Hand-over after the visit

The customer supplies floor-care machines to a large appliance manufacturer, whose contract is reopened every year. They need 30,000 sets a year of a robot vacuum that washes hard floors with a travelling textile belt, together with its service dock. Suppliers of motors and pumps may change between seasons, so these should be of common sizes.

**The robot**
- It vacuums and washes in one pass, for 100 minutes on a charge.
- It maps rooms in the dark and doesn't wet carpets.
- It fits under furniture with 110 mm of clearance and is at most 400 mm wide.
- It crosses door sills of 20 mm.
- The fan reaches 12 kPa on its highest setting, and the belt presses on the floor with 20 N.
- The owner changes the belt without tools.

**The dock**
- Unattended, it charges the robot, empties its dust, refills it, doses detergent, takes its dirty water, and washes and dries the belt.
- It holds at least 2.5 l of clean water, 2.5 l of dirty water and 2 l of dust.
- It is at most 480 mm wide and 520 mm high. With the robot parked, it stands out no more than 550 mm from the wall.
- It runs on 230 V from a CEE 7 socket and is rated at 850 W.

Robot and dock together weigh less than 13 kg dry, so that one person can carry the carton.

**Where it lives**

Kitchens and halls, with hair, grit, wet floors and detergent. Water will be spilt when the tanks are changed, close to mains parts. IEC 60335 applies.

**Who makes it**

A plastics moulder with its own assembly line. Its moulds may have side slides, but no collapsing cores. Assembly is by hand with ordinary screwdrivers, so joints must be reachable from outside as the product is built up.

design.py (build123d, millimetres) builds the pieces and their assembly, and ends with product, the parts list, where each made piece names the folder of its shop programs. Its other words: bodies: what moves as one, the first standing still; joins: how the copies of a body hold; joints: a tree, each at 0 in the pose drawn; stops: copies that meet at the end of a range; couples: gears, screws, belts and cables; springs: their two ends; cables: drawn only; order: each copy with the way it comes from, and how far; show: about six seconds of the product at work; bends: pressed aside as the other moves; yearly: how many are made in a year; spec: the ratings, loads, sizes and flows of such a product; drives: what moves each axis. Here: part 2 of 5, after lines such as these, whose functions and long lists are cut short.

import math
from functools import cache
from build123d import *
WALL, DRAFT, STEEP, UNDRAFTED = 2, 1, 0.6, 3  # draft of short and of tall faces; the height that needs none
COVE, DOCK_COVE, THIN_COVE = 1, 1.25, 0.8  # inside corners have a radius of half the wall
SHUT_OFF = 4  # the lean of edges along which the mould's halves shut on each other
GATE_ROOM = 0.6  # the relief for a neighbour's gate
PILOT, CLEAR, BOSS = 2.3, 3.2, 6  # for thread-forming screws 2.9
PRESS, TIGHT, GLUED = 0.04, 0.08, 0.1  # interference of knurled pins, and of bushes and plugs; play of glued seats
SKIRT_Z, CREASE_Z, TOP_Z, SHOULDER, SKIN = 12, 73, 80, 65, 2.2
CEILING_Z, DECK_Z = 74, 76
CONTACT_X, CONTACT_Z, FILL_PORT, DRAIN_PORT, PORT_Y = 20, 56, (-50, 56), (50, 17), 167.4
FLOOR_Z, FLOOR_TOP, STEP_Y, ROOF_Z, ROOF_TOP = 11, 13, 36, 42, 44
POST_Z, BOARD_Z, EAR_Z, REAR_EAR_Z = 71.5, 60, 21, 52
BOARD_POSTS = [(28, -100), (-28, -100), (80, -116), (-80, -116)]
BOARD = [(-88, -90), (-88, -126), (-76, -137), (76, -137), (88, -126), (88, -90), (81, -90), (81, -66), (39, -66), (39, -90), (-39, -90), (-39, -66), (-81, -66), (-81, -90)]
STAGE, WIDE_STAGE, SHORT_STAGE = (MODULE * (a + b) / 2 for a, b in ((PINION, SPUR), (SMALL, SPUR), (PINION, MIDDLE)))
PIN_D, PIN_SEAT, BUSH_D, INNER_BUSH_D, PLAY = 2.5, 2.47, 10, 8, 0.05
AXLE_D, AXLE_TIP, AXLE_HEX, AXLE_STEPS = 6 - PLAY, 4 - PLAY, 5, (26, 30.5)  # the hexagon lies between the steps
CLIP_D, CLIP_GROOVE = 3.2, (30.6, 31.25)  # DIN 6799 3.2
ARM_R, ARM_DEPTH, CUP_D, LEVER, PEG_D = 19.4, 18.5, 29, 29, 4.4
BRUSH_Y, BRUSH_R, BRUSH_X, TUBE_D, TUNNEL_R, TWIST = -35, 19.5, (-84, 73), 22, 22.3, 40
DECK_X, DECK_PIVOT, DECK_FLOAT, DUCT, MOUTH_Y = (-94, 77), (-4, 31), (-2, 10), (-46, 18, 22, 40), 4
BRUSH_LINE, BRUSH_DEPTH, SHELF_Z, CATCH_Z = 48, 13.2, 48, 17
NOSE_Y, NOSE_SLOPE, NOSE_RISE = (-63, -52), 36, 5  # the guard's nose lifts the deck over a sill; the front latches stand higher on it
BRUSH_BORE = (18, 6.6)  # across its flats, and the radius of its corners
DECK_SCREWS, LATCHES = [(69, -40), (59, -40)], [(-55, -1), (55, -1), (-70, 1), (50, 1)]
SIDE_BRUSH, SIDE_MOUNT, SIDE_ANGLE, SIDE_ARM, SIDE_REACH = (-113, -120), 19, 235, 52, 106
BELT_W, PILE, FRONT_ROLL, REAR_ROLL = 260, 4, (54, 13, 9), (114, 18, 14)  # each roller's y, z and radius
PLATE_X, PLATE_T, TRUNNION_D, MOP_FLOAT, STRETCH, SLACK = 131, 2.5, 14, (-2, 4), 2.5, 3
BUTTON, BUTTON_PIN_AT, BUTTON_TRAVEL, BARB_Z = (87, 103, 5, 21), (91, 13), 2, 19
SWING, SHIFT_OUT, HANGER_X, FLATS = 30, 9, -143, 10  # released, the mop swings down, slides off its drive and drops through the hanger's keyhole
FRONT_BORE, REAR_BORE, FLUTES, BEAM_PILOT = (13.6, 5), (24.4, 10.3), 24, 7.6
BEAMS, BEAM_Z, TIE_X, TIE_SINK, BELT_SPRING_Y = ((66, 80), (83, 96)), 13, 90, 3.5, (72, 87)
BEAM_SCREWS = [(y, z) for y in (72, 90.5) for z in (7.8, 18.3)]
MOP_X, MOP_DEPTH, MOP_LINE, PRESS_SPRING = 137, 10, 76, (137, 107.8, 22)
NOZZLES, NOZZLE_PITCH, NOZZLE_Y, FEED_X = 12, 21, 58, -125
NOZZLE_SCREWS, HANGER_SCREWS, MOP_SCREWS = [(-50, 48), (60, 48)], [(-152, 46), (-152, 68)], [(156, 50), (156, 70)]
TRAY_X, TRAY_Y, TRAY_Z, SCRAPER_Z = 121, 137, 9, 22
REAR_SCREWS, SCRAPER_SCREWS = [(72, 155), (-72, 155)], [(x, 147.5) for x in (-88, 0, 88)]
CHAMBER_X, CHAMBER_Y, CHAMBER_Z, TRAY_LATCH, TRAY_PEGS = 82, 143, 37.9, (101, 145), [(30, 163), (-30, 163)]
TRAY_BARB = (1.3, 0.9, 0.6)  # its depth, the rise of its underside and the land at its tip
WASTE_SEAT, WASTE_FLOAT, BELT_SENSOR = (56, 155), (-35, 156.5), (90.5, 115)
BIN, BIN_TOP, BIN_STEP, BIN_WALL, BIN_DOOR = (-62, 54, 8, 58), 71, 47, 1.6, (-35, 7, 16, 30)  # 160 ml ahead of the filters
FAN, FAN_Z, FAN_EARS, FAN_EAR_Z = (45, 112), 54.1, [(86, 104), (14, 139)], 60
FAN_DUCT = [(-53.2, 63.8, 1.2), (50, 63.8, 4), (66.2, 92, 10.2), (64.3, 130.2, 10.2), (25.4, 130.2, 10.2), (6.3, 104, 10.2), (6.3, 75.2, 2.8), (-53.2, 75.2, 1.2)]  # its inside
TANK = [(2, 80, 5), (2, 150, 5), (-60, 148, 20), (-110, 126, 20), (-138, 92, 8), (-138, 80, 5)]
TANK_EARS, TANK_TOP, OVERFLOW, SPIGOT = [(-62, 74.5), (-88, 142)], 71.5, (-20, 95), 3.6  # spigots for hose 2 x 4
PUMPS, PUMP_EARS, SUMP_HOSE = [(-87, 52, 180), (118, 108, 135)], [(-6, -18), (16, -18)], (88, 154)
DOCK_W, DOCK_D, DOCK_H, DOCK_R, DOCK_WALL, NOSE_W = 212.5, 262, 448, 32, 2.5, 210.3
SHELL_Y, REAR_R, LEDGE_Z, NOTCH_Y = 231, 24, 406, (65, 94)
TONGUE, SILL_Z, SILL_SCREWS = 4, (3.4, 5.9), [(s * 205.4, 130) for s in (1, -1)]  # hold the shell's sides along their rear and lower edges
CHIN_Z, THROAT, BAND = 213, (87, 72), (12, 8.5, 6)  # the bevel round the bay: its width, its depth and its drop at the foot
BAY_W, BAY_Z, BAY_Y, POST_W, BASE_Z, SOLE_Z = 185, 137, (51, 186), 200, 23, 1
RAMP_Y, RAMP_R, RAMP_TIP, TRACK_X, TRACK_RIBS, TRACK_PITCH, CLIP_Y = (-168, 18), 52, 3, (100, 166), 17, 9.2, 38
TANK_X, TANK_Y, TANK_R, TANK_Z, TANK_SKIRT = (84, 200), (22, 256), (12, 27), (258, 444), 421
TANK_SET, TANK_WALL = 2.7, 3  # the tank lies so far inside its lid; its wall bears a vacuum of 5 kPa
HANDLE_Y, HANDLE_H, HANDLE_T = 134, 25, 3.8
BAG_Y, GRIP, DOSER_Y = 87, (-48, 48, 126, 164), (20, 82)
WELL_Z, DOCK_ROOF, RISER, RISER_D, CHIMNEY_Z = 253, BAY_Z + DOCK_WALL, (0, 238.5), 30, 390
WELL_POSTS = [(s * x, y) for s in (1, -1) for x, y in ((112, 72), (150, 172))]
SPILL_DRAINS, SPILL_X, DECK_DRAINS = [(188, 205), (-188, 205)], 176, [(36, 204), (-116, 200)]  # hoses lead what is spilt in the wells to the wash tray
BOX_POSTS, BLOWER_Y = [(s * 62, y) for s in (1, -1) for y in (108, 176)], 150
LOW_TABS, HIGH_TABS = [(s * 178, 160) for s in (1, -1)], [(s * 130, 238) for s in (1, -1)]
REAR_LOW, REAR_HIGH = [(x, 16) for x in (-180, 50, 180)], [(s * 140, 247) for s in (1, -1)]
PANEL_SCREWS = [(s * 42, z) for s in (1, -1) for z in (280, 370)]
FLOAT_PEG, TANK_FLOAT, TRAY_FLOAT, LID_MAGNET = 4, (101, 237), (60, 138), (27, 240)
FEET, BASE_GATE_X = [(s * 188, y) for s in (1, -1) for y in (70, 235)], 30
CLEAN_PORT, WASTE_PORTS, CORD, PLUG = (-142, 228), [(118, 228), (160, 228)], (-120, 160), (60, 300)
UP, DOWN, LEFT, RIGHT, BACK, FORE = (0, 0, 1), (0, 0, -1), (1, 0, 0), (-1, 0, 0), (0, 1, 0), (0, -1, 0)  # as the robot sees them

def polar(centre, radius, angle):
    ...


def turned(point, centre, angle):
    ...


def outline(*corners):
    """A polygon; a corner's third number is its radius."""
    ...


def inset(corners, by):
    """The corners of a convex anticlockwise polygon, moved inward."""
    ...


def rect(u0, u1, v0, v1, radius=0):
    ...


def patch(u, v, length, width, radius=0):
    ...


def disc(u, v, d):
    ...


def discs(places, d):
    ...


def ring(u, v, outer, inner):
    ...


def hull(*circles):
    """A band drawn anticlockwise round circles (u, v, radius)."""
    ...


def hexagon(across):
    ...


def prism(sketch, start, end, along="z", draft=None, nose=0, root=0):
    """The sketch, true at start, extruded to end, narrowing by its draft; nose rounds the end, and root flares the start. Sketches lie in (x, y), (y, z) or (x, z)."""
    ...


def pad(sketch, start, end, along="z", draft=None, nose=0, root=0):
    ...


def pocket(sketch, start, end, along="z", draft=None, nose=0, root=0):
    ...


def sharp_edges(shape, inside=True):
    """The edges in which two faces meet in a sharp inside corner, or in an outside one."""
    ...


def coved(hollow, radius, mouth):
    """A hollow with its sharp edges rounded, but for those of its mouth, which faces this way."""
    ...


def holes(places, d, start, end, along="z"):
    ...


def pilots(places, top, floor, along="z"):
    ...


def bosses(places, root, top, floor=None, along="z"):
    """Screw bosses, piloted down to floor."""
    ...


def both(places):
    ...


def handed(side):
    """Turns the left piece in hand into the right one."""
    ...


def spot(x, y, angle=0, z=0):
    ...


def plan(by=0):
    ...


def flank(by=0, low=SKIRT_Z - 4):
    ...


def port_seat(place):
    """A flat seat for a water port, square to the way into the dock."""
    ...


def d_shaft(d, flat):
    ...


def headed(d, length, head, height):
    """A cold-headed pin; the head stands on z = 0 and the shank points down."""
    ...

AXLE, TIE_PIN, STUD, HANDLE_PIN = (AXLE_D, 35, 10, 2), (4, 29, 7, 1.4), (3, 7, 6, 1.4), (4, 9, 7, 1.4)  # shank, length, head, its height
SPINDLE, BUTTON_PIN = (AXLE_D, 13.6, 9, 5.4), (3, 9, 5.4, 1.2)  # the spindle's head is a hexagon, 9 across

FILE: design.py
def make_axle():
    (d, length, head, height), (shoulder, neck) = AXLE, AXLE_STEPS
    with BuildPart() as axle:
        add(headed(d, shoulder, head, height))
        pad(hexagon(AXLE_HEX), -shoulder, -neck, draft=0)
        revolve(Plane.XZ * outline((0, -neck), (0, -length), (AXLE_TIP / 2 - 0.3, -length), (AXLE_TIP / 2, 0.3 - length), (AXLE_TIP / 2, -neck)), Axis.Z)
        pocket(ring(0, 0, d, CLIP_D), -CLIP_GROOVE[0], -CLIP_GROOVE[1])
    return axle.part


def make_button_pin():
    return headed(*BUTTON_PIN)


def make_tie_pin():
    return headed(*TIE_PIN)


def make_contact_stud():
    return headed(*STUD)


def make_handle_pin():
    return headed(*HANDLE_PIN)


def make_brush_spindle():
    d, length, across_flats, height = SPINDLE
    with BuildPart() as spindle:
        add(headed(d, length, across_flats - 1, height))
        pad(hexagon(across_flats), 0, height, draft=0)
    return spindle.part


# Main brush

BRUSH_AXIS = (BRUSH_Y, BRUSH_R)
BRUSH_CLUSTER, BRUSH_MOTOR = (polar(BRUSH_AXIS, r, BRUSH_LINE) for r in (SHORT_STAGE, SHORT_STAGE + WIDE_STAGE))
BRUSH_LID_SCREWS = [polar(BRUSH_CLUSTER, 21, BRUSH_LINE + a) for a in (90, -90)] + [polar(BRUSH_MOTOR, 16.6, BRUSH_LINE - 40)]
BRUSH_MOTOR_SCREWS = [polar(BRUSH_MOTOR, 8, BRUSH_LINE + a) for a in (90, -90)]
SOLE = 5  # the deck's lower edge


def tunnel(wall=0):
    x0, x1 = DECK_X
    arch = prism(hull((*BRUSH_AXIS, TUNNEL_R - wall), (BRUSH_Y, -30, TUNNEL_R + 0.5 - wall)), x0 - 1, x1 + 1, "x", 0)
    return arch & prism(rect(x0 + wall, x1 - wall, -70, 0), SOLE - bool(wall), 45)


def under_nose(up=0):
    """The air under the guard's sloping nose, or under a plane so much higher."""
    (tip, foot), slope = NOSE_Y, math.tan(math.radians(NOSE_SLOPE))
    z = lambda y: SOLE - WALL + up + (foot - y) * slope
    return prism(outline((tip - 5, z(tip - 5)), (tip - 5, -5), (foot + 5, -5), (foot + 5, z(foot + 5))), DECK_X[0] - 5, DECK_X[1] + 5, "x", 0)


def catch_z(way):
    return CATCH_Z + NOSE_RISE * (way < 0)


def latch_y(way, out):
    return BRUSH_Y + way * (TUNNEL_R + out)


def duct_bore(start=MOUTH_Y):
    x0, x1, z0, z1 = DUCT
    grow = (start - MOUTH_Y) * math.tan(math.radians(STEEP))
    return prism(rect(x0 + WALL - grow, x1 - WALL + grow, z0 + WALL - grow, z1 - WALL + grow, 2 + grow), start, BRUSH_Y + 4, "y", STEEP)


def make_brush_deck():
    x0, x1, z0, z1 = DUCT
    with BuildPart() as deck:
        add(tunnel())
        pad(rect(x0, x1, BRUSH_Y + 4, MOUTH_Y), z0, z1, draft=STEEP)
        pad(disc(*DECK_PIVOT, 4.4), x0 - 6, x1 + 6, "x", 0)
        bosses(DECK_SCREWS, 39, SHELF_Z, 36)
        add([prism(rect(x - 5, x + 5, latch_y(way, -1), latch_y(way, 1.4)), catch_z(way) - 12, catch_z(way), draft=STEEP) for x, way in LATCHES])
        pad(rect(DECK_X[0] - 3.4, DECK_X[0] + 1, BRUSH_Y - 5, BRUSH_Y + 5), 31.25, 33.25)  # meets the chassis when the brush hangs free
        add(coved(tunnel(1.8).solid(), COVE, DOWN), mode=Mode.SUBTRACT)
        add(duct_bore(), mode=Mode.SUBTRACT)
        add((prism(rect(-89.4, -87, -70, 0), 42, SOLE, draft=STEEP) & tunnel(0.9)) - prism(hull((*BRUSH_AXIS, 8.05), (BRUSH_Y, -10, 8.4)), -90, -86, "x", 0))
        pocket(hull((*BRUSH_AXIS, 7.2), (BRUSH_Y, -10, 7.6)), DECK_X[1] + 1, DECK_X[1] - 4, "x", 0)
        add(under_nose(2.5), mode=Mode.SUBTRACT)
        corners = sharp_edges(deck.part)
        fillet(corners.filter_by_position(Axis.X, -90, -86) + corners.filter_by_position(Axis.X, x0 - 1, x1 + 1).filter_by_position(Axis.Y, BRUSH_Y, DECK_PIVOT[0] - 5), THIN_COVE)
    return deck.part


def latch_window(x, way, past):
    """The room under a barb, to so far past its catch."""
    room = lambda half, inner, outer, draft: prism(rect(x - half, x + half, latch_y(way, inner), latch_y(way, outer)), catch_z(way) - 15.5, catch_z(way) + past, draft=draft)
    return room(3.9, -0.3, 4, 3) & room(5, -2, 1.63, STEEP)


def make_brush_guard():
    with BuildPart() as guard:
        pad(rect(*DECK_X, NOSE_Y[1], latch_y(1, 3.2)), SOLE - WALL, SOLE)
        add(prism(rect(*DECK_X, NOSE_Y[0], NOSE_Y[1] + 1), SOLE - WALL, 15, draft=STEEP) & under_nose(2.5) - under_nose())
        pocket(rect(BRUSH_X[0], BRUSH_X[1], BRUSH_Y - 15, BRUSH_Y + 13.4, 3), SOLE, SOLE - WALL)  # its rear edge covers the comb's teeth
        pad(patch(-88.2, BRUSH_Y, 2.4, 8), SOLE, BRUSH_R - 8.05)  # holds the bearing cap up
        for x, way in LATCHES:  # their barbs are ramped both ways: the guard pulls off with 35 N
            catch, section = catch_z(way), lambda *corners: outline(*[(latch_y(way, out), z) for out, z in corners])
            root, top = catch - 12.5, catch + 3
            add(prism(section((1.6, root), (3.1, root), (2.8, top), (1.42, top)), x - 5, x + 5, "x", 0) & prism(patch(x, BRUSH_Y, 8, 70), root, top, draft=STEEP))
            pad(section((0.65, catch + 0.65), (2, catch - 0.7), (2, top - 0.1), (1.6, top - 0.1), (0.65, catch + 1.1)), x - 3, x + 3, "x", 0)
            add(latch_window(x, way, -0.8), mode=Mode.SUBTRACT)
        pad(discs([(x, BRUSH_Y + 17.6) for x in COMB_PEGS], 1.6), SOLE, SOLE + 1.2)
    return guard.part


COMB_PEGS, COMB_TEETH, COMB_PITCH, COMB_BEVEL, COMB_LAND = (-65, -5, 55), 18, 8, 15, 0.05


def comb_outline():
    half = COMB_TEETH * COMB_PITCH / 2
    notches = [p for k in range(1, COMB_TEETH) for p in ((k * COMB_PITCH - half - 2.5, -4), (k * COMB_PITCH - half, -2), (k * COMB_PITCH - half + 2.5, -4))]
    return [(x, y, 0.3) for x, y in ((-half, -4), *notches, (half, -4), (half, 2.4), (-half, 2.4))]


def make_hair_comb():
    with BuildPart() as comb:
        pad(outline(*comb_outline()), 0, 0.5)
        holes([(x - COMB_PEGS[1], 0) for x in COMB_PEGS], 1.6, 0, 0.5)
        pocket(outline((-4, COMB_LAND), (-4 + 2, COMB_LAND + 2 * math.tan(math.radians(COMB_BEVEL))), (-4, 1)), -80, 80, "x", 0)
    return comb.part


def make_guard_lip():
    with BuildPart() as lip:
        pad(patch(0, 0, 156, 4), 0, 2)
    return lip.part


def brush_case(by=0):
    return hull((*BRUSH_AXIS, 14.2 - by), (*BRUSH_CLUSTER, ARM_R - by), (*BRUSH_MOTOR, 14.8 - by), (*BRUSH_CLUSTER, ARM_R - by))


def make_brush_gearbox():
    x = DECK_X[1]
    with BuildPart() as case:
        pad([brush_case(), *discs(BRUSH_LID_SCREWS, 6.8)], x, x + BRUSH_DEPTH, "x", STEEP)
        pad(outline((-45, 40), (-28, 40), (-28, SHELF_Z + 3), (-45, SHELF_Z + 3)), x, x + WALL, "x")
        pocket(brush_case(WALL), x + BRUSH_DEPTH, x + WALL, "x", STEEP, nose=COVE)
        pad(rect(-45, -35, SHELF_Z - 0.1, SHELF_Z + 2.4), x, 54, "x", STEEP)
        pad(disc(*BRUSH_AXIS, 14), x, x - 6, "x")
        pilots(BRUSH_LID_SCREWS, x + BRUSH_DEPTH, x + WALL, "x")
        pocket([disc(*BRUSH_AXIS, BUSH_D - TIGHT), disc(*BRUSH_CLUSTER, PIN_SEAT), disc(*BRUSH_MOTOR, 10.1), *discs(BRUSH_MOTOR_SCREWS, 2.8)], x + WALL, x - 6, "x", 0)
        holes(DECK_SCREWS, CLEAR, SHELF_Z + 3, SHELF_Z - 1)
    return case.part


def make_brush_gearbox_lid():
    x = DECK_X[1] + BRUSH_DEPTH
    with BuildPart() as lid:
        pad([brush_case(0.2), *discs(BRUSH_LID_SCREWS, 6.6)], x, x + WALL, "x")
        pad(disc(*BRUSH_CLUSTER, 6), x - 0.6, x + 2.3, "x")
        holes([BRUSH_CLUSTER], PIN_D + 0.1, x - 1, x + 1.1, "x")
        holes(BRUSH_LID_SCREWS, CLEAR, x, x + WALL, "x")
    return lid.part


def tube(d, wall, length):
    with BuildPart() as pipe:
        pad(ring(0, 0, d, d - 2 * wall), 0, length, draft=0)
    return pipe.part


def make_axle_spacer():
    return tube(7, 0.4, 6.8)


BRUSH_L, SLEEVE_BORE = BRUSH_X[1] - BRUSH_X[0] - 2, TUBE_D - 0.5


def tube_bore(across, radius, by=0):
    """A roller's bore: a square with round corners, which carries the torque."""
    return patch(0, 0, across + by, across + by, radius + by / 2)


def roller_tube(d, bore, length):
    with BuildPart() as pipe:
        pad(disc(0, 0, d) - tube_bore(*bore), 0, length, draft=0)
    return pipe.part


def make_brush_tube():
    return roller_tube(TUBE_D, BRUSH_BORE, BRUSH_L)


def twisted(face):
    return Solid.extrude_linear_with_rotation(face, (0, 0, 0), (0, 0, BRUSH_L), TWIST)


def make_brush_sleeve():
    vane = outline((TUBE_D / 2 + 0.5, -1), (BRUSH_R, -0.6), (BRUSH_R, 0.6), (TUBE_D / 2 + 0.5, 1))
    with BuildPart() as sleeve:
        pad(ring(0, 0, TUBE_D + 3, SLEEVE_BORE), 0, BRUSH_L, draft=0)
        add([twisted(vane.rotate(Axis.Z, angle - TWIST / 2)) for angle in (60, 120, 240, 300)])
    return sleeve.part


def make_bristle_row():
    with BuildPart() as row:
        add(twisted(outline((TUBE_D / 2 + 1.5, -1), (BRUSH_R - 0.2, -1.6), (BRUSH_R - 0.2, 1.6), (TUBE_D / 2 + 1.5, 1)).rotate(Axis.Z, -TWIST / 2)))
    return row.part


def plug(section, flange, length):
    """A cup in a tube's end: its flange stands on z = 0, and the tube lies below."""
    pad(disc(0, 0, flange), 0, 1)
    pad(section, 0, -UNDRAFTED)
    pad(section, -UNDRAFTED, -length, draft=DRAFT)


def make_brush_socket():
    with BuildPart() as socket:
        plug(tube_bore(*BRUSH_BORE, -GLUED), TUBE_D + 3, 7)
        pad(disc(0, 0, 13.4), -7, -8.5)
        pocket(disc(0, 0, 15.6), 1, -2.2)
        pocket(hexagon(SPINDLE[2] + 0.15), -3.8, -7, draft=0)
        pocket(hexagon(SPINDLE[2] + 0.15), -3.8, -2.2, draft=-10)  # flared, so that the brush swings down and off its spindle
        pocket(ring(0, 0, 15.6, 13.4), -7, -4)
    return socket.part


def make_brush_stub():
    with BuildPart() as stub:
        plug(tube_bore(*BRUSH_BORE, -GLUED), TUBE_D + 3, 7)
        pocket(disc(0, 0, 15), -7, -1)
        pad(disc(0, 0, 5.4), 1, 2.5)
        pad(disc(0, 0, 4 + PRESS), 2.5, 6.5, draft=0)
        holes([(0, 0)], 1.8, -1, 2)
    return stub.part


def make_bearing_cap():
    with BuildPart() as cap:
        pad(disc(0, 0, 16), 0, 3)
        pad(disc(0, 0, 13), 3, 6)
        pad(disc(0, 0, 20), 0, 1.2)
        holes([(0, 0)], 9 - PRESS, 0, 4)
        holes([(0, 0)], 7, 4, 4.6)
    return cap.part


def make_pivot_cap():
    """Its origin is on the screw, and the trunnion lies toward +x."""
    with BuildPart() as cap:
        pad(rect(-4, 10, -5, 5, 1.5), 0, 2.6)
        pad(rect(4, 10, -4.4, 4.4, 1), 2.6, 4.2)
        pocket(disc(0, 0, 4.7), 4.7, 10, "x", 0)
        holes([(0, 0)], CLEAR, 0, 3)
    return cap.part


# Side brush; its origin is on the floor under the shaft, and the arm points along +x

ARM_ROOT, ARM_END, TUFT_ROOT = (10, 7.5), (SIDE_ARM, 2.8), 12


def tuft_root():
    """The tuft's end, along the middle of the arm."""
    x, z = ARM_END
    rise = TUFT_ROOT * (ARM_ROOT[1] - z) / (x - ARM_ROOT[0])
    return prism(outline((x - TUFT_ROOT, z + rise - 0.6), (x, z - 0.6), (x, z + 0.6), (x - TUFT_ROOT, z + rise + 0.6)), -1.5, 1.5, "y", 0)


def make_side_brush():
    with BuildPart() as brush:
        pad(disc(0, 0, 24), 9.6, 5.4, draft=20)
        pad(disc(0, 0, 24), 9.6, 10.6)
        pocket(disc(0, 0, 19.6), 10.6, 7.6, draft=20)
        pad(disc(0, 0, 9), 7.6, 13.6)
        pad(outline((ARM_ROOT[0], ARM_ROOT[1] - 2), (ARM_END[0], ARM_END[1] - 2), (ARM_END[0], ARM_END[1] + 2), (ARM_ROOT[0], ARM_ROOT[1] + 2)), -2.4, 2.4, "y", 0)
        pocket(d_shaft(5.05, 4.55), 13.6, 7.6, draft=0)
        holes([(0, 0)], 2.8, 8, 5)
        add(tuft_root(), mode=Mode.SUBTRACT)
    return brush.part


def make_bristle_tuft():
    z = ARM_END[1]
    with BuildPart() as tuft:
        add(tuft_root())
        loft([Plane.YZ.offset(SIDE_ARM) * patch(0, z, 3, 1.2), Plane.YZ.offset(SIDE_REACH) * patch(0, 0.8, 4.4, 1.4)])
    return tuft.part


# Mop

MOP_AXIS = FRONT_ROLL[:2]
MOP_IDLER, MOP_MOTOR = (polar(MOP_AXIS, k * WIDE_STAGE, MOP_LINE) for k in (1, 2))
MOP_LID_SCREWS = [polar(MOP_IDLER, 21, MOP_LINE - 110), polar(MOP_MOTOR, 15.6, MOP_LINE + 85)]
MOP_MOTOR_SCREWS = [polar(MOP_MOTOR, 8.5, MOP_LINE + a) for a in (90, -90)]
FLAG = (64, 80, 32)  # the front plate's upright end, from y to y, and its top


def make_mop_belt():
    with BuildPart() as belt:
        pad(hull(*[(y, z, r + PILE) for y, z, r in (FRONT_ROLL, REAR_ROLL)]) - hull(FRONT_ROLL, REAR_ROLL), -BELT_W / 2, BELT_W / 2, "x", 0)
    return belt.part


ROLL_L = BELT_W - 1


def make_front_roller():
    """Its flutes bite into the wet belt's backing"""
    r = FRONT_ROLL[2]
    with BuildPart() as roller:
        add(roller_tube(2 * r, FRONT_BORE, ROLL_L))
        pocket([outline((r - 0.5, 0), (r + 0.5, -1), (r + 0.5, 1)).rotate(Axis.Z, 360 / FLUTES * (k + 0.5)) for k in range(FLUTES)], 0, ROLL_L, draft=0)
    return roller.part


def make_rear_roller():
    return roller_tube(2 * REAR_ROLL[2], REAR_BORE, ROLL_L)


def roller_end(radius, bore, journal_d, length):
    """The end plates keep it in its tube."""
    plug(tube_bore(*bore, TIGHT), 2 * radius, 8)
    pocket(tube_bore(*bore, -3.6), -8, -1, nose=THIN_COVE)
    pad(disc(0, 0, journal_d), 1, length, draft=0)
    pocket(disc(0, 0, journal_d - 3.6), -1, length - 1.8, draft=DRAFT, nose=THIN_COVE)


def make_front_plug():
    with BuildPart() as end:
        roller_end(FRONT_ROLL[2], FRONT_BORE, 7, 7)
    return end.part


def make_rear_plug():
    with BuildPart() as end:
        roller_end(REAR_ROLL[2], REAR_BORE, 7, 3.4)
    return end.part


def make_drive_plug():
    with BuildPart() as end:
        roller_end(FRONT_ROLL[2], FRONT_BORE, 9, 7)
        pad([disc(0, 0, 7), patch(0, 0, 7.3, 4.3), patch(0, 0, 1.6, 8.6)], 7, 9.4, draft=2)  # ribs round the blade
        pocket(disc(0, 0, 4.6), 5, 7.6, draft=DRAFT)
        pad(patch(0, 0, 7, 4), 9.4, 15, draft=STEEP)
        pocket(patch(0, 0, 4, 1.4), 15, 12)
    return end.part


def make_front_plate(side=1):
    (y, z), (y0, y1, top) = MOP_AXIS, FLAG
    face = PLATE_X + PLATE_T
    with BuildPart() as plate:
        pad([disc(y, z, 20), outline((y, 3), (y1, 3, 2), (y1, top, 3), (y0, top, 3), (y0, 23), (y, 23))], PLATE_X, face, "x")
        pad(rect(y1 - 2, y1, 7, 25, 0.6), face, face + 1.5, "x")
        if side > 0:
            pad(disc(y, z, TRUNNION_D), face, MOP_X + WALL - 0.2, "x", 0)
            holes([MOP_AXIS], 9.3, PLATE_X, MOP_X + WALL, "x")
        else:  # its flats stand upright when the mop has swung down
            pad(spot(y, z, SWING) * (centred(TRUNNION_D + 0.2) & patch(0, 0, FLATS + 0.2, 20)), face, 3 - HANGER_X, "x", STEEP)
            holes([MOP_AXIS], 7.3, PLATE_X, PLATE_X + 6, "x")
            pocket(disc(y, z, 7.5), 3 - HANGER_X, PLATE_X + 6, "x", STEEP)
        holes(BEAM_SCREWS[:2], 2.4, PLATE_X, face, "x")
        handed(side)
    return plate.part


def make_rear_plate(side=1):
    y, z, _ = REAR_ROLL
    face, (spring_x, spring_y, spring_z) = PLATE_X + PLATE_T, PRESS_SPRING
    with BuildPart() as plate:
        pad(outline((86, 3, 2), (y + 13, 3, 13), (y + 13, 33, 16), (86, 31, 2)), PLATE_X, face, "x")
        pad(rect(spring_y - 4.4, spring_y + 4.4, 3.2, spring_z, 1.6), face, face + 6.5, "x")  # upright tab
        pocket(rect(spring_y - 2.7, spring_y + 1.6, 4.9, spring_z - 1.8, 0.8), PLATE_X, face + 4.6, "x")
        pad(disc(spring_x, spring_y, 3.6), spring_z - 0.5, spring_z + 2.5)
        pocket(rect(spring_y - 2.2, spring_y + 2.2, spring_z, spring_z + 2.9), PLATE_X, face, "x")  # the window for the pip's core
        pad(rect(spring_y + 3.5, y + 4, 3.4, 5.4), face, face + 3, "x")
        holes([(y, z)], 7.3, PLATE_X, face, "x")
        holes(BEAM_SCREWS[2:], 2.4, PLATE_X, face, "x")
        if side > 0:
            holes([BUTTON_PIN_AT], BUTTON_PIN[0] + 0.2, PLATE_X, face, "x")
        handed(side)
    return plate.part


def make_release_button():
    """Its barb holds the mop up on the chassis's ledge until it is pushed in. The upright tab keeps it from turning."""
    y0, y1, z0, z1 = BUTTON
    back = PLATE_X + PLATE_T + BUTTON_TRAVEL
    face = back + 3.6
    with BuildPart() as button:
        pad(rect(y0 - 0.4, y1, z0 - 0.8, z1 + 0.8, 2.5), back, face, "x")
        pocket(rect(y0 + 0.8, y1 - 1.2, z0 + 0.4, z1 - 0.4, 1.4), back, back + 2.2, "x")
        pad(disc(*BUTTON_PIN_AT, 5.8), back + 2.2, back, "x")
        holes([BUTTON_PIN_AT], BUTTON_PIN[0] - 0.03, back, back + 2.4, "x")
        pad(outline((face - 0.2, BARB_Z), (face + 2, BARB_Z), (face + 2, BARB_Z + 0.7, 0.5), (face - 0.2, z1 + 0.7)), y0 + 2, y1 - 2.4, "y", 0)
        pad([outline((91, z + 1.5), (95, z), (99, z + 1.5), (99, z + 2.7), (95, z + 1.2), (91, z + 2.7)) for z in (7.5, 10.5, 13.5)], face, face + 0.4, "x")
    return button.part


BUTTON_SEAT, BUTTON_HEAD = 110.7, PLATE_X - 2.3  # the ends of the room for the button's spring and its pin's head


def make_mop_beam(rear=False):
    """The two channels that press the belt's lower run on the floor, open toward each other"""
    web, lip = BEAMS[1][::-1] if rear else BEAMS[0]
    way, ties = math.copysign(1, lip - web), both([(TIE_X, BEAM_Z)])
    screws = BEAM_SCREWS[2:] if rear else BEAM_SCREWS[:2]
    with BuildPart() as beam:
        pad(rect(-PLATE_X, PLATE_X, PILE + 0.1, 22, 2.5), web, lip, "y", STEEP)
        fillet(beam.faces().sort_by(Axis.Y)[-1 if rear else 0].edges(), WALL)
        pocket(rect(2.2 - PLATE_X, PLATE_X - 2.2, PILE + 1.9, 20.2, 1.2), lip, web + way * WALL, "y", STEEP, nose=THIN_COVE)
        pad([patch(x, BEAM_Z, 1.4, 15.4) for x in (-110, -60, -20, 20, 60, 110)], web + way * WALL, lip - way * 2, "y")
        pad([patch(s * (PLATE_X - 5), z, 8, 4.4) for s in (1, -1) for y, z in screws], web + way * WALL, screws[0][0] + way * 2.2, "y")
        pad(discs(ties, 8), web + way * WALL, BELT_SPRING_Y[rear], "y")
        if rear:  # the pins' heads are sunk, clear of the rear roller
            pad(discs(ties, 10.6), web - WALL, web - TIE_SINK - 1.5, "y")
            pocket(discs(ties, TIE_PIN[2] + 0.6), web, web - TIE_SINK, "y")
        holes(ties, 4.25 if rear else 4 - PRESS, web, BELT_SPRING_Y[rear], "y")
        for s in (1, -1):
            holes(screws, 1.8, s * PLATE_X, s * (PLATE_X - BEAM_PILOT), "x")
        if rear:  # a channel for the button's spring, and a bore for its pin
            pad([rect(BUTTON_SEAT - 0.7, PLATE_X - 8.5, z - 0.6, z + 0.6) for z in (BEAM_Z - 3.7, BEAM_Z + 3.7)], web - WALL, BUTTON_PIN_AT[0] - 2.7, "y")
            holes([BUTTON_PIN_AT], BUTTON_PIN[0] + 0.2, PLATE_X, PLATE_X - 3, "x")
    return beam.part


def mop_case(by=0):
    return hull((*MOP_AXIS, 10.6 - by), (*MOP_IDLER, 19 - by), (*MOP_MOTOR, 14 - by), (*MOP_IDLER, 19 - by))


def make_mop_gearbox():
    with BuildPart() as case:
        pad([mop_case(), *discs(MOP_LID_SCREWS, 6.8)], MOP_X, MOP_X + MOP_DEPTH, "x", STEEP)
        pocket(mop_case(1.8), MOP_X + MOP_DEPTH, MOP_X + WALL, "x", STEEP, nose=THIN_COVE)
        pad(disc(*MOP_IDLER, 6), MOP_X + WALL, MOP_X + 3.2, "x")
        pilots(MOP_LID_SCREWS, MOP_X + MOP_DEPTH, MOP_X, "x")
        pocket([disc(*MOP_AXIS, TRUNNION_D + 0.3), disc(*MOP_IDLER, PIN_SEAT), disc(*MOP_MOTOR, 7.2), *discs(MOP_MOTOR_SCREWS, CLEAR)], MOP_X, MOP_X + 4, "x", 0)
        pad(disc(*MOP_IDLER, 5), MOP_X, MOP_X - 1.1, "x")  # shuts the pin in
    return case.part


def make_mop_gearbox_lid():
    x = MOP_X + MOP_DEPTH
    with BuildPart() as lid:
        pad([mop_case(0.1), *discs(MOP_LID_SCREWS, 6.6)], x, x + WALL, "x")
        pad(rect(45.5, 74.5, ROOF_TOP - 0.05, ROOF_TOP + 2.3), x + WALL, 160, "x", STEEP)
        pad(disc(*MOP_IDLER, 6), x - 0.4, x + 3.6, "x")
        holes([MOP_IDLER], PIN_D + 0.1, x - 1, x + 2.2, "x")
        pocket([disc(*MOP_AXIS, 4.3), *discs(MOP_LID_SCREWS, CLEAR)], x, x + WALL, "x")
        holes(MOP_SCREWS, CLEAR, ROOF_TOP + 3, ROOF_TOP - 1)
    return lid.part


def make_mop_hanger():
    (y, z), plate = MOP_AXIS, -PLATE_X - PLATE_T
    stop_z = turned((FLAG[1] - 3, FLAG[2] - 3), MOP_AXIS, MOP_FLOAT[1])[1] + 3
    with BuildPart() as hanger:
        pad(outline((43, 5, 2), (65, 5, 2), (65, 24, 2), (80, 24, 3), (80, ROOF_Z), (41, ROOF_Z), (41, 22, 4)), HANGER_X, HANGER_X - 3, "x")
        pad(rect(41.5, 73, ROOF_Z - 2.4, ROOF_Z), HANGER_X - 3, HANGER_SCREWS[0][0] - 5, "x", STEEP)
        pad(rect(70, 72.2, 27.5, stop_z + 1), HANGER_X, plate - 0.3, "x")  # keeps the mop on its drive until it has swung down
        pad(rect(68, 78, stop_z - 0.1, stop_z + 2.4), HANGER_X, -PLATE_X - 0.2, "x", STEEP)  # upper stop
        pocket([disc(y, z, TRUNNION_D + 0.3), patch(y, z - 6, FLATS + 0.4, 12)], HANGER_X, HANGER_X - 3, "x")
        holes(HANGER_SCREWS, CLEAR, ROOF_Z + 1, ROOF_Z - 3)
    return hanger.part


NOZZLE_TOP, NOZZLE_X = ROOF_Z - 1.6, [(k - (NOZZLES - 1) / 2) * NOZZLE_PITCH for k in range(NOZZLES)]


def make_nozzle_bar():
    with BuildPart() as bar:
        pad(patch(0, NOZZLE_Y, 258, 9, 2), NOZZLE_TOP, 34)
        pad(rect(-128, 128, NOZZLE_Y - 4.2, NOZZLE_Y - 2.8), 34, 28.5)  # splash lip
        pad([patch(x + NOZZLE_PITCH / 2, NOZZLE_Y, 1.2, 7) for x in NOZZLE_X[:-1]], 34, 31)
        pad(discs([(x, NOZZLE_Y + 0.5) for x in NOZZLE_X], 3.8), 34, 31, draft=2)
        pad([rect(x - 1, x + 1, y + 2, NOZZLE_Y - 3.5) for x, y in NOZZLE_SCREWS], NOZZLE_TOP, NOZZLE_TOP - 3)
        pad(discs(NOZZLE_SCREWS, BOSS), NOZZLE_TOP, 33)
        pad(discs(NOZZLE_SCREWS, BOSS), NOZZLE_TOP, ROOF_Z)
        pocket(patch(0, NOZZLE_Y, 254.6, 5.6, 1), NOZZLE_TOP, 35.6, nose=THIN_COVE)
        pocket(discs([(x, NOZZLE_Y + 0.5) for x in NOZZLE_X], 1.4), 36, 31, draft=2)
        pilots(NOZZLE_SCREWS, ROOF_Z, 33)
    return bar.part

def make_nozzle_cover():
    with BuildPart() as cover:
        pad(patch(0, NOZZLE_Y, 258, 9, 2), NOZZLE_TOP, ROOF_Z)
        pad(patch(0, NOZZLE_Y, 254.3, 5.3, 1), NOZZLE_TOP, NOZZLE_TOP - 0.8)
        pad(disc(FEED_X, NOZZLE_Y, SPIGOT), ROOF_Z, ROOF_Z + 8)  # for the feed tube
        holes([(FEED_X, NOZZLE_Y)], 1.5, ROOF_Z + 8, NOZZLE_TOP - 1)
    return cover.part


def chamber(by=0):
    """The tray's closed tank, with a bay for the scraper's middle screw"""
    x, y = SCRAPER_SCREWS[1]
    half, bay, front, corner = CHAMBER_X - by, 4.8 + by, CHAMBER_Y + by, 3.2 - by
    left = [(x + bay, y + bay, 3 + by), (x + bay, front, corner), (half, front, corner), (half, 190, 0)]
    return plan(0.8 + by) & outline(*left, *[(-u, v, r) for u, v, r in left[::-1]])


def crescent(by=0):
    return plan(by - 0.5) & rect(by - TRAY_X, TRAY_X - by, TRAY_Y + by, 190)


def scraper_room():
    """The tray's front wall ends under the scraper, and its sides lean up from there"""
    return prism(rect(-160, 160, 100, TRAY_Y + 6.6), ROOF_Z, SCRAPER_Z, draft=SHUT_OFF)


def tray_latch(x):
    """An arm whose barb lies on the chassis's roof and bears the belt's drag on the scraper; a pull of 30 N takes the tray off."""
    y, top, (depth, rise, land) = TRAY_LATCH[1], ROOF_TOP + 3.5, TRAY_BARB
    tip = y + 0.1 - depth
    side = outline((tip - 0.2, TRAY_Z + 1), (y + 2.8, TRAY_Z + 1), (y + 2, top), (y + 0.6, top), (tip, ROOF_TOP + rise + land), (tip, ROOF_TOP + rise), (y + 0.1, ROOF_TOP + 0.02), (y + 0.1, SCRAPER_Z), (tip - 0.05, SCRAPER_Z))
    return prism(side, x - 6, x + 6, "x", 0) & prism(patch(x, y, 10.6, 12), TRAY_Z + 1, top)


def make_waste_tray():
    """The scraper drains into a gutter, which a pump empties into the closed tank of 90 ml behind it. In the dock the tank drains to the wash tray."""
    floor, (port_x, port_z) = TRAY_Z + 1.8, DRAIN_PORT
    with BuildPart() as tray:
        pad(crescent(0), ROOF_Z - 0.2, TRAY_Z)
        add(coved(prism(crescent(1.8), ROOF_Z - 0.2, floor), COVE, UP), mode=Mode.SUBTRACT)
        add(scraper_room(), mode=Mode.SUBTRACT)
        # Tank, seat of the drain port, strainer round the pump's hose, bosses and latches
        pad(chamber(), floor, CHAMBER_Z)
        pad(chamber() & rect(-TRAY_X, TRAY_X, TRAY_Y, 161), floor, CHAMBER_Z, root=THIN_COVE)
        add(coved(prism(chamber(1.8), CHAMBER_Z, floor), THIN_COVE, UP), mode=Mode.SUBTRACT)
        add(prism(rect(port_x - 9, port_x + 9, PORT_Y - SKIN - 0.14, 175), floor, port_z + 9, draft=STEEP) & flank(1.2, TRAY_Z))
        port_seat(DRAIN_PORT)
        pad(discs([(SUMP_HOSE[0] + 4.6, y) for y in (151, 154)] + [(SUMP_HOSE[0] - 4, 151.4)], 1.6), floor, floor + 7)
        bosses(SCRAPER_SCREWS, floor, SCRAPER_Z)
        add([tray_latch(x) for x, y in both([TRAY_LATCH])])
    return tray.part


def make_waste_tray_lid():
    top = CHAMBER_Z + 1.6
    with BuildPart() as lid:
        pad(chamber(0.6), CHAMBER_Z, top)
        pad(chamber(1.95) - chamber(3.1), CHAMBER_Z, CHAMBER_Z - 1.2)
        pad([patch(x, y, 12, 1.2) for x, y in TRAY_PEGS], top, ROOF_Z)
        pad(discs(TRAY_PEGS, 3.7), top, ROOF_TOP + 0.5, draft=STEEP)  # they take the scraper's thrust
        float_peg(WASTE_FLOAT, CHAMBER_Z, -1)
        pocket([disc(*WASTE_SEAT, 6), disc(-20, 150, 1.5)], top, CHAMBER_Z)  # inlet and vent
    return lid.part


SCRAPER = (-119, 119, -17.5, -4.9)  # its edge stands 1.5 deep in the pile; the belt runs down past it, so that the water gathers on top and drains through the slots


def scraper_outline():
    x0, x1, y0, y1 = SCRAPER
    ears = [p for x, y in SCRAPER_SCREWS[::-1] for p in ((x + 3.6, y1), (x + 3.6, 3.2), (x - 3.6, 3.2), (x - 3.6, y1))]
    return [(x, y, 0.8) for x, y in ((x0, y0), (x1, y0), (x1, y1), *ears, (x0, y1))]


def scraper_slots():
    return [((s * x - 5, -7.6), (s * x + 5, -7.6)) for s in (1, -1) for x in (15, 33, 51, 69, 103)]


def make_scraper():
    with BuildPart() as blade:
        pad(outline(*scraper_outline()), 0, 0.8)
        pocket([hull((*a, 1), (*b, 1)) for a, b in scraper_slots()], 0, 0.8)
        holes([(x, 0) for x, y in SCRAPER_SCREWS], CLEAR, 0, 0.8)
    return blade.part


# Air and water

BIN_OUTLET = (BIN[0] + 10, BIN[1] - 10, 52, 66)


def bin_body(wall=0):
    x0, x1, y0, y1 = BIN
    floor, shelf, step, edge = FLOOR_TOP + wall, BIN_STEP + wall, STEP_Y - 2 - wall, THIN_COVE + BIN_WALL - wall
    whole = prism(rect(x0 + wall, x1 - wall, y0 + wall, y1 - wall, 4 - wall), BIN_TOP, floor)
    body = whole - prism(rect(x0 - 9, x1 + 9, step, y1 + 9), FLOOR_TOP - 1, shelf, nose=THIN_COVE + wall)
    body = body.fillet(edge, sharp_edges(body, inside=False).filter_by_position(Axis.Z, 0, BIN_TOP - 1))
    knee = y0 + wall - 0.5 + (22 - floor) / 2
    bevel = outline((y0 - 5, 12), (y0 + 9, 12), (y0 + 9, floor), (knee, floor, edge), (y0 - 0.5 + wall, 22), (y0 - 5, 22))  # slides past the mouth's seal
    return body - prism(bevel, x0 - 1, x1 + 1, "x", 0)


def make_dust_bin():
    with BuildPart() as box:
        add(bin_body())
        add(bin_body(BIN_WALL), mode=Mode.SUBTRACT)
        pocket(rect(*BIN_DOOR, 2), FLOOR_TOP, FLOOR_TOP + BIN_WALL)
        pad([rect(x - 3, x + 3, FILTER_Y - 1.45, FILTER_Y - 0.05) for x in (BIN[0] + 3.6, BIN[1] - 3.6)], BIN_STEP + BIN_WALL, BIN_TOP - 7, draft=STEEP)  # hold the filters
        pocket(rect(DUCT[0] + 3, DUCT[1] - 3, DUCT[2] + 3, DUCT[3] - 3, 2), BIN[2] - 1, BIN[2] + 4, "y", 0)
        pocket(rect(*BIN_OUTLET, 2), BIN[3] + 1, BIN[3] - 4, "y", 0)
    return box.part


def make_bin_lid():
    """Its lip wedges in the bin, and suction draws it down."""
    (x0, x1, y0, y1), lip = BIN, BIN_WALL - TIGHT / 2
    with BuildPart() as lid:
        pad(rect(*BIN, 4), BIN_TOP, BIN_TOP + 1.8)
        pad(rect(x0 + lip, x1 - lip, y0 + lip, y1 - lip, 4 - lip) - rect(x0 + 3, x1 - 3, y0 + 3, y1 - 3, 1), BIN_TOP, BIN_TOP - WALL, draft=STEEP)
        pad(patch((x0 + x1) / 2, (y0 + y1) / 2, 40, 1.6), BIN_TOP + 1.8, DECK_Z + 1, root=THIN_COVE)  # finger grip
    return lid.part


def sheet(face, thickness):
    with BuildPart() as blank:
        pad(face, 0, thickness, draft=0)
    return blank.part


def frame(length, width, web):
    return [(length, width), (length - 2 * web, width - 2 * web)]


SEALS = {"mouth": (frame(68, 22, 5), 6), "filter": (frame(102, 22, 4), 6), "pleats": (frame(106, 20, 3), 2)}  # outside, opening; thickness


def make_seal(kind):
    (outer, inner), thickness = SEALS[kind]
    return sheet(patch(0, 0, *outer, 3) - patch(0, 0, *inner, 1), thickness)


FLAPS = {"inlet": (62, 19, 1), "dust": (45, 17, 1.6)}  # length, width, thickness; the dust flap spans its door against the fan's 15 kPa


def make_flap(kind):
    length, width, thickness = FLAPS[kind]
    return sheet(patch(0, 0, length, width, 1.5), thickness)


FILTER, FILTER_Y, FILTER_Z = (111.6, 20.2), 39.7, BIN_STEP + BIN_WALL + 10.1


def make_foam_filter():
    return sheet(patch(0, 0, *FILTER, 1), 4)


def make_fan_gasket():
    return sheet(ring(0, 0, 42, 30), 1.5)


def make_fan_duct():
    x0, x1 = BIN_OUTLET[0] - 3, BIN_OUTLET[1] + 3
    with BuildPart() as duct:
        pad(Face(outline(*FAN_DUCT).outer_wire().offset_2d(1.8)), ROOF_TOP, 53, draft=STEEP)
        pad(rect(x0, x1, 62, 76.8, 3), ROOF_TOP, 72.5, nose=THIN_COVE + 1.7)
        pocket(outline(*FAN_DUCT), ROOF_TOP, 51.2, draft=STEEP, nose=THIN_COVE)
        pocket(rect(x0 + 1.8, x1 - 1.8, 63.8, 75.2, 1.2), ROOF_TOP, 70.7, nose=THIN_COVE)
        holes([FAN], 30, 53, 51)
        pocket(rect(BIN_OUTLET[0] + 1, BIN_OUTLET[1] - 1, *BIN_OUTLET[2:], 2), 61, 66, "y", 0)
    return duct.part


TANK_OUTLET = (-131, 49)


def make_water_tank():
    with BuildPart() as tank:
        pad(outline(*TANK), TANK_TOP, ROOF_TOP, nose=THIN_COVE + 1.6)
        pad([hull((x, y, 4), (x + u, y + v, 4)) for (x, y), (u, v) in zip(TANK_EARS, ((0, 7), (2.5, -6.5)))], REAR_EAR_Z, REAR_EAR_Z + WALL)
        pad(disc(*FILL_PORT, 6.3), 147, PORT_Y - 4.5, "y")  # plugs into the fill port
        pad(disc(*TANK_OUTLET, SPIGOT), 81, 74, "y")
        pocket(outline(*inset(TANK, 1.6)), TANK_TOP, ROOF_TOP + 1.6, nose=THIN_COVE)
        holes([FILL_PORT], 3.5, PORT_Y, 144, "y")
        holes([TANK_OUTLET], 1.5, 73, 84, "y")
        # The standpipe is the vent, and lets what is too much run onto the belt
        pad(disc(*OVERFLOW, 7.4), ROOF_TOP + 1.6, TANK_TOP - 2)
        pad(disc(*OVERFLOW, 6.4), ROOF_TOP, ROOF_Z - 1)
        pocket(disc(*OVERFLOW, 4), TANK_TOP, ROOF_Z - 1)
        holes(TANK_EARS, CLEAR, REAR_EAR_Z + WALL, REAR_EAR_Z)
    return tank.part


def make_water_tank_lid():
    with BuildPart() as lid:
        pad(outline(*TANK), TANK_TOP, TANK_TOP + 1.6)
        pad(outline(*inset(TANK, 1.75)) - outline(*inset(TANK, 3)), TANK_TOP, TANK_TOP - 1.5)
    return lid.part


def make_main_board():
    with BuildPart() as board:
        pad(outline(*[(x, y, 1) for x, y in BOARD]), 0, 1.6)
        holes(BOARD_POSTS, CLEAR, 0, 1.6)
    return board.part


# Dock skin


def dock_plan(by=0, rear=SHELL_Y):
    """The shell seen from above: its sides open toward the rear, for draft."""
    half = lambda y: NOSE_W + (DOCK_W - NOSE_W) * y / SHELL_Y - by
    return outline((-half(rear), rear), (-half(by), by, DOCK_R - by), (half(by), by, DOCK_R - by), (half(rear), rear))


def throat(back=0, down=0):
    """The air under the chin, seen from the side."""
    y, z = THROAT
    return outline((back - 40, CHIN_Z + 40 * (CHIN_Z - z) / y), (y + back, z, 14 + back), (y + 1 + back, BASE_Z - down, 8 + down), (back - 40, BASE_Z - down))


def chin_cutter(wall=0):
    width, back, down = BAND
    edge = POST_W + 1 - wall / 2
    narrow, wide = throat(1.2 * wall, wall), throat(1.2 * wall + back, wall + down)
    return Solid.make_loft([(Plane.YZ.offset(x) * face).outer_wire() for x, face in ((-edge - width, wide), (-edge, narrow), (edge, narrow), (edge + width, wide))], ruled=True)


def notch(wall=0):
    """The air over the ledge that the tanks' handles lie above, seen from the side."""
    y0, y1 = (y - 1.2 * wall for y in NOTCH_Y)
    slope = (y1 - y0) / (DOCK_H - LEDGE_Z)
    return outline((y0 - 5 * slope, DOCK_H + 5), (y1 + wall * slope, LEDGE_Z - wall, 6 + wall), (280, LEDGE_Z - wall), (280, DOCK_H + 5))


def ramp_room():
    return outline((-5, -5), (CLIP_Y + 0.4, -5), (CLIP_Y + 0.4, 14.6), (RAMP_Y[1] + 0.3, 14.6), (RAMP_Y[1] + 0.3, 40), (-5, 40))


def make_dock_shell():
    with BuildPart() as shell:
        pad(dock_plan(), SOLE_Z, DOCK_H, draft=0)
        add(chin_cutter(), mode=Mode.SUBTRACT)
        hollow = (prism(dock_plan(DOCK_WALL, SHELL_Y + 5), 0, DOCK_H + 1, draft=0) - chin_cutter(DOCK_WALL)).solid()
        along_throat = sharp_edges(hollow, inside=False).filter_by(GeomType.BSPLINE).filter_by_position(Axis.Y, DOCK_R, SHELL_Y)
        add(hollow.fillet(DOCK_COVE, along_throat), mode=Mode.SUBTRACT)
        pocket(rect(-POST_W - 1.4, POST_W + 1.4, -5, BAY_Z), -5, 120, "y", 0)
        pocket([ramp_room(), notch()], -220, 220, "x", 0)
        # Bosses for the inner frame, holes for the panel
        add([boss - chin_cutter(1) for boss in prism(discs(LOW_TABS, 7), 28, BAY_Y[0], "y")])
        pilots(LOW_TABS, BAY_Y[0], 38.5, "y")
        bosses(HIGH_TABS, DOCK_WALL, 24, 13, "y")
        pocket([*discs(PANEL_SCREWS, CLEAR), disc(0, 365, 10)], 0, DOCK_WALL, "y")
        pocket(patch(0, DOCK_H, 16, 10, 2), DOCK_WALL, DOCK_WALL - GATE_ROOM, "y")  # clears the top deck's gate
        # A tongue along each rear edge, and a sill along each lower one
        pad([rect(s * (DOCK_W - DOCK_WALL), s * (DOCK_W - 1.3), SILL_Z[0], LEDGE_Z - 8) for s in (1, -1)], SHELL_Y, SHELL_Y + TONGUE, "y")
        start, y = CLIP_Y + 0.4, SILL_SCREWS[0][1]
        taper = (y - start) * math.tan(math.radians(STEEP))
        pad([rect(s * (POST_W + 1.6), s * (NOSE_W + 0.1), SILL_Z[0] - taper, SILL_Z[1] + taper) for s in (1, -1)], start, y + 6, "y")
        holes(SILL_SCREWS, CLEAR, SOLE_Z, SILL_Z[1] + 1)
    return shell.part


def rear_plan(by=0, front=SHELL_Y + 0.2):
    return outline((by - DOCK_W, front), (DOCK_W - by, front), (DOCK_W - 0.3 - by, DOCK_D - by, REAR_R - by), (0.3 + by - DOCK_W, DOCK_D - by, REAR_R - by))


SPINE = TANK_X[0] - 4.8  # half the width between the handles
WELL_REAR = 256.6


def make_rear_cover():
    inside = DOCK_D - DOCK_WALL
    with BuildPart() as cover:
        pad(rear_plan(), SOLE_Z, DOCK_H - 2.5, draft=0)
        pocket(rear_plan(DOCK_WALL, SHELL_Y - 5), 0, DOCK_H, draft=0)
        pocket([rect(s * SPINE, s * 220, LEDGE_Z, 460) for s in (1, -1)], 230, 270, "y", 0)
        add([rib & prism(rear_plan(1), 0, DOCK_H, draft=0) for rib in prism([rect(s * (DOCK_W - 4.4), s * (DOCK_W - 1.5), SILL_Z[0], LEDGE_Z - 8) for s in (1, -1)], inside, SHELL_Y + 0.2, "y")])
        pocket([rect(s * (DOCK_W - DOCK_WALL - 0.1), s * (DOCK_W - 1.2), 0, LEDGE_Z - 7) for s in (1, -1)], SHELL_Y, SHELL_Y + TONGUE + 0.5, "y")  # grooves for the shell's tongues
        pad(discs(REAR_HIGH, 11), inside, WELL_REAR, "y")
        holes(REAR_HIGH, 7, DOCK_D, WELL_REAR + DOCK_WALL, "y")
        pad([patch(x, 215, 1.6, 340) for x in (-60, 60)], inside, inside - 3, "y")
        pocket(patch(BASE_GATE_X, SOLE_Z, 16, 10, 2), inside, inside + GATE_ROOM, "y")  # clears the base's gate
        vents = [hull((x - 17, z, 1.5), (x + 17, z, 1.5)) for x in (-36, 36, 110) for z in (range(160, 235, 7) if x < 100 else range(50, 100, 7))]
        pocket([*vents, *discs(REAR_LOW + REAR_HIGH, CLEAR), disc(*CORD, 11.1) & patch(*CORD, 12, 10)], DOCK_D, WELL_REAR - 1, "y", 0)
    return cover.part


def tank_plan(by=0, side=1):
    (x0, x1), (y0, y1), (inner, outer) = TANK_X, TANK_Y, TANK_R
    return outline(*[(side * x, y, r - by) for x, y, r in ((x0 + by, y0 + by, inner), (x1 - by, y0 + by, outer), (x1 - by, y1 - by, outer), (x0 + by, y1 - by, inner))])


def well_plan(side, by=0):
    (_, x1), (y0, y1), outer = TANK_X, TANK_Y, TANK_R[1] + 1 + by
    return outline(*[(side * x, y, r) for x, y, r in ((SPINE + 0.3 - by, y0 - 1 - by, 4 + by), (x1 + 1 + by, y0 - 1 - by, outer), (x1 + 1 + by, y1 + 1 + by, outer), (SPINE + 0.3 - by, y1 + 1 + by, 4 + by))])


def doser_plan(by=0):
    return rect(by - 52, 52 - by, DOSER_Y[0] + by, DOSER_Y[1] - by, 7 - by)


DOSER_Z, DOSER_PORT = 384, (0, 50)


def ledges(by=0):
    return [prism(notch(by), s * (SPINE - by - 1), s * 240, "x", 0) & prism(rect(s * (SPINE - by), s * 250, 0, 290), DOCK_H + 5, LEDGE_Z - 10) for s in (1, -1)]


WELL_WALL, WELL_TOP, LOW_LEVEL, HALL_SEAT = SPINE + 0.4 - DOCK_WALL, DOCK_H - DOCK_WALL, 266, 0.5  # the wells' inner flank, at their top; height and seat of the clean tank's sensor


def make_top_deck():
    wall, flank_x = DOCK_WALL, -WELL_WALL - (WELL_TOP - WELL_Z) * math.tan(math.radians(STEEP))
    by = DOCK_WALL + 0.2
    plate = outline((by - NOSE_W, by, DOCK_R - by), (NOSE_W - by, by, DOCK_R - by), (DOCK_W - 0.3 - by, DOCK_D - by, REAR_R - by), (0.3 + by - DOCK_W, DOCK_D - by, REAR_R - by))
    with BuildPart() as deck:
        pad(plate, DOCK_H, LEDGE_Z - wall)
        add(prism(rect(-230, 230, -5, 290), LEDGE_Z - 10, DOCK_H - wall, draft=0) - ledges(wall), mode=Mode.SUBTRACT)
        pad([well_plan(s, wall - 0.1) for s in (1, -1)], WELL_TOP, WELL_Z, nose=DOCK_COVE + wall, root=DOCK_COVE)
        pad(doser_plan(-wall), WELL_TOP, DOSER_Z, nose=DOCK_COVE + wall, root=DOCK_COVE)
        add(ledges(), mode=Mode.SUBTRACT)
        under_ledges = sharp_edges(deck.part).filter_by_position(Axis.Z, LEDGE_Z - 2 * wall, DOCK_H - 2 * wall).filter_by(lambda edge: abs(edge.center().X) > TANK_X[1] - 10)
        fillet(under_ledges, DOCK_COVE)
        pocket([well_plan(s) for s in (1, -1)], DOCK_H, WELL_Z + wall, nose=DOCK_COVE)
        pocket(doser_plan(), DOCK_H, DOSER_Z + wall, nose=DOCK_COVE)
        pocket(rect(2.6 - SPINE, SPINE - 2.6, BAG_Y, 290), DOCK_H, DOCK_H - 3)
        pocket(rect(-SPINE - 1, SPINE + 1, BAG_Y, 290), DOCK_H, DOCK_H - 2.5)
        pocket(rect(-SPINE - 1, SPINE + 1, DOCK_D - by, 290), DOCK_H, LEDGE_Z, draft=0)
        # Seats, ports and fixings in the wells
        pad([ring(s * 142, y, 40, 36.6) for s in (1, -1) for y in (105, 197)], WELL_Z + wall, TANK_Z[0])
        pad([ring(x, y, 10.6, 7.2) for x, y in WELL_POSTS], WELL_Z, WELL_Z - 3)  # blind sockets for the liner's posts: no screw pierces a well
        pad(discs(SPILL_DRAINS, 6), WELL_Z, WELL_Z - 10)
        pocket(discs(SPILL_DRAINS, 3.8), WELL_Z + wall, WELL_Z - 10)
        holes([CLEAN_PORT, *WASTE_PORTS], 12, WELL_Z + wall, WELL_Z)
        holes([DOSER_PORT], 12, DOSER_Z + wall, DOSER_Z)
        pocket(patch(flank_x, TANK_FLOAT[1], 2 * HALL_SEAT, 12.8), WELL_Z, LOW_LEVEL + 4.1, draft=STEEP)
        pad([rect(x - 7, x + 7, 24, 26.6) for x, z in HIGH_TABS], WELL_Z + 1, HIGH_TABS[0][1] - 7, draft=STEEP)
        holes(HIGH_TABS, CLEAR, 23, 28, "y")
        pad([rect(x - 3.2, x + 3.2, WELL_REAR - 11, WELL_REAR + 0.05) for x, z in REAR_HIGH], WELL_Z + 2, REAR_HIGH[0][1] - 3.2, draft=STEEP)
        pilots(REAR_HIGH, WELL_REAR + 0.1, WELL_REAR - 9, "y")
    return deck.part


HANDLE_Z, REST_X = DOCK_H - HANDLE_H / 2, (127, 157)


def float_peg(place, root, way=1):
    pad(disc(*place, FLOAT_PEG + TIGHT), root, root + way * UNDRAFTED)


def make_dock_tank(side=1):
    """Dirty water on the right (side 1), with two standpipes; clean water on the left, with a valve in its floor."""
    low, high = TANK_Z
    with BuildPart() as tank:
        pad(tank_plan(TANK_SET, side), high, low)
        pad(rect(side * REST_X[0], side * REST_X[1], DOCK_H - HANDLE_H - 2.4, DOCK_H - HANDLE_H), TANK_Y[1] - 3.6, TANK_Y[1] + 3.6, "y", STEEP)  # the folded handle lies here
        pocket(tank_plan(TANK_SET + TANK_WALL, side), high, low + WALL, nose=DOCK_COVE)
        holes([(HANDLE_Y, HANDLE_Z)], 4.3, side * 80, side * 204, "x")
        if side > 0:
            pad(discs(WASTE_PORTS, 18), low + WALL, 415)
            pocket(discs(WASTE_PORTS, 14), low, 415)
        else:
            holes([CLEAN_PORT], 14, low, low + WALL)
            float_peg((-TANK_FLOAT[0], TANK_FLOAT[1]), low + WALL)
    return tank.part


def make_tank_lid(side=1):
    x0, y0 = TANK_X[0], TANK_Y[0]
    stop, lip = HANDLE_Y - HANDLE_H / 2 - 0.1, TANK_SET + TANK_WALL + 0.2
    with BuildPart() as lid:
        pad(tank_plan(), DOCK_H, TANK_SKIRT, draft=STEEP)
        fillet(lid.faces().sort_by(Axis.Z)[-1].edges(), 1)
        pad(outline((x0 - 3.6, y0 + 0.4, 3), (x0 + 14, y0 + 0.4), (x0 + 14, stop), (x0 - 3.6, stop)), DOCK_H - 2.8, DOCK_H)  # the raised handle stops here
        pad(rect(x0 - 3.5, x0 + 1, stop - 14, stop), DOCK_H - 2.8, DOCK_H - 9)
        pocket(tank_plan(2), TANK_SKIRT, DOCK_H - WALL, draft=STEEP, nose=COVE)
        pocket(rect(REST_X[0] - 1, REST_X[1] + 1, 250, 260), TANK_SKIRT, DOCK_H - HANDLE_H + 0.6)
        pocket(hull((HANDLE_Y, HANDLE_Z - 0.6, 6.2), (HANDLE_Y, 400, 6.8)), 75, 210, "x", 0)
        # A lip inside the tank's rim, and ribs across it, prop the walls against the vacuum
        pad(tank_plan(lip) - tank_plan(lip + 1.3), DOCK_H - WALL, DOCK_H - 8, draft=STEEP)
        pad([rect(x0 + lip + 0.6, TANK_X[1] - lip - 0.6, y - 0.6, y + 0.6) for y in range(59, 220, 40)], DOCK_H - WALL, DOCK_H - 8, draft=STEEP)
        handed(side)
    return lid.part


def make_tank_gasket():
    return sheet(Pos(-sum(TANK_X) / 2, -sum(TANK_Y) / 2) * (tank_plan(TANK_SET) - tank_plan(TANK_SET + TANK_WALL + 0.1)), 3)


def make_tank_handle(side=1):
    gap, low = 0.5, DOCK_H - HANDLE_H
    grown = lambda by: tank_plan(-by).moved(Location((0, 0.8)))
    ends = lambda r: outline((HANDLE_Y - HANDLE_H / 2, low - 0.01, r), (280, low - 0.01), (280, DOCK_H + 0.01), (HANDLE_Y - HANDLE_H / 2, DOCK_H + 0.01, r))
    with BuildPart() as handle:
        pad(grown(gap + HANDLE_T) - grown(gap), low, DOCK_H, draft=STEEP)
        add(prism(ends(HANDLE_H / 2), 70, 140, "x", 0) + prism(ends(9), 140, 210, "x", 0), mode=Mode.INTERSECT)
        for x, way in ((TANK_X[0], 1), (TANK_X[1], -1)):  # bosses for the pins, with play for the mouldings' scatter
            pad(disc(HANDLE_Y, HANDLE_Z, 10), x - way, x + way * (TANK_SET - 0.3), "x")
        holes([(HANDLE_Y, HANDLE_Z)], 4 - PRESS, 75, TANK_X[1] + 2.4, "x")
        handed(side)
    return handle.part


BOX, BOX_TOP, BOX_WALL, NECK_Z = (-74.5, 74.5, 90, 222), DOCK_H - 4.5, 2.8, 414


def box_plan(by=0):
    x0, x1, y0, y1 = BOX
    return rect(x0 + by, x1 - by, y0 + by, y1 - by, 10 - by)


def chimney_plan(by=0):
    return rect(by - 20, 20 - by, BOX[3] - 8 if by <= 0 else BOX[3], 258.8 - by, 4 - by)


def make_bag_lid():
    x0, x1, y0, y1 = GRIP
    under = DOCK_H - 2.5
    with BuildPart() as lid:
        pad(rect(0.2 - SPINE, SPINE - 0.2, BAG_Y + 0.3, DOCK_D, 1.5), under, DOCK_H)
        pad(rect(x0 - 2, x1 + 2, y0 - 2, y1 + 2, 8), under, DOCK_H - 20, draft=6, nose=COVE + WALL, root=COVE)
        pocket(rect(*GRIP, 6), DOCK_H, DOCK_H - 18, draft=6, nose=COVE)
        pad(box_plan(5.4) - box_plan(7), under, under - 7, root=THIN_COVE)
        pad(ring(*LID_MAGNET, 9, 6.1), under, under - WALL)
    return lid.part


def make_bag_gasket():
    x0, x1, y0, y1 = BOX
    outer = outline((x0 - 1, y0 - 1, 10), (x1 + 1, y0 - 1, 10), (x1 + 1, y1 + 1, 10), (21, y1 + 1), (21, 259, 4), (-21, 259, 4), (-21, y1 + 1), (x0 - 1, y1 + 1, 10))
    return sheet(outer - box_plan(4) - rect(-16, 16, y1 + 4, 255, 2), 3)


def make_bag_box():
    with BuildPart() as box:
        pad(box_plan(), BOX_TOP, WELL_Z)
        pad(chimney_plan(), BOX_TOP, CHIMNEY_Z)
        pad(ring(0, BLOWER_Y, 69.6, 66.2), WELL_Z, WELL_Z - 3)  # round the motor's mount
        pocket(box_plan(BOX_WALL), BOX_TOP, WELL_Z + WALL, nose=DOCK_COVE)
        pocket(chimney_plan(WALL), BOX_TOP, CHIMNEY_Z + WALL)
        pocket(hull((0, NECK_Z, 12), (0, 460, 12.6)), BOX[3] - 5, BOX[3] + 1, "y", 0)  # the bag's neck drops in here
        holes([RISER], RISER_D + 0.1, CHIMNEY_Z + WALL, CHIMNEY_Z)
        grille = [patch(x, BLOWER_Y, 5, 2 * math.sqrt(22**2 - x * x), 2) for x in (-16, -8, 0, 8, 16)]
        pocket([*grille, *discs(BOX_POSTS, CLEAR)], WELL_Z + WALL, WELL_Z)
    return box.part


def make_motor_filter():
    return sheet(patch(0, 0, 100, 100, 10), 5)


def make_riser():
    return tube(RISER_D, 1.5, CHIMNEY_Z + WALL - BASE_Z)


def make_motor_mount():
    return sheet(ring(0, 0, 66, 46), 6)
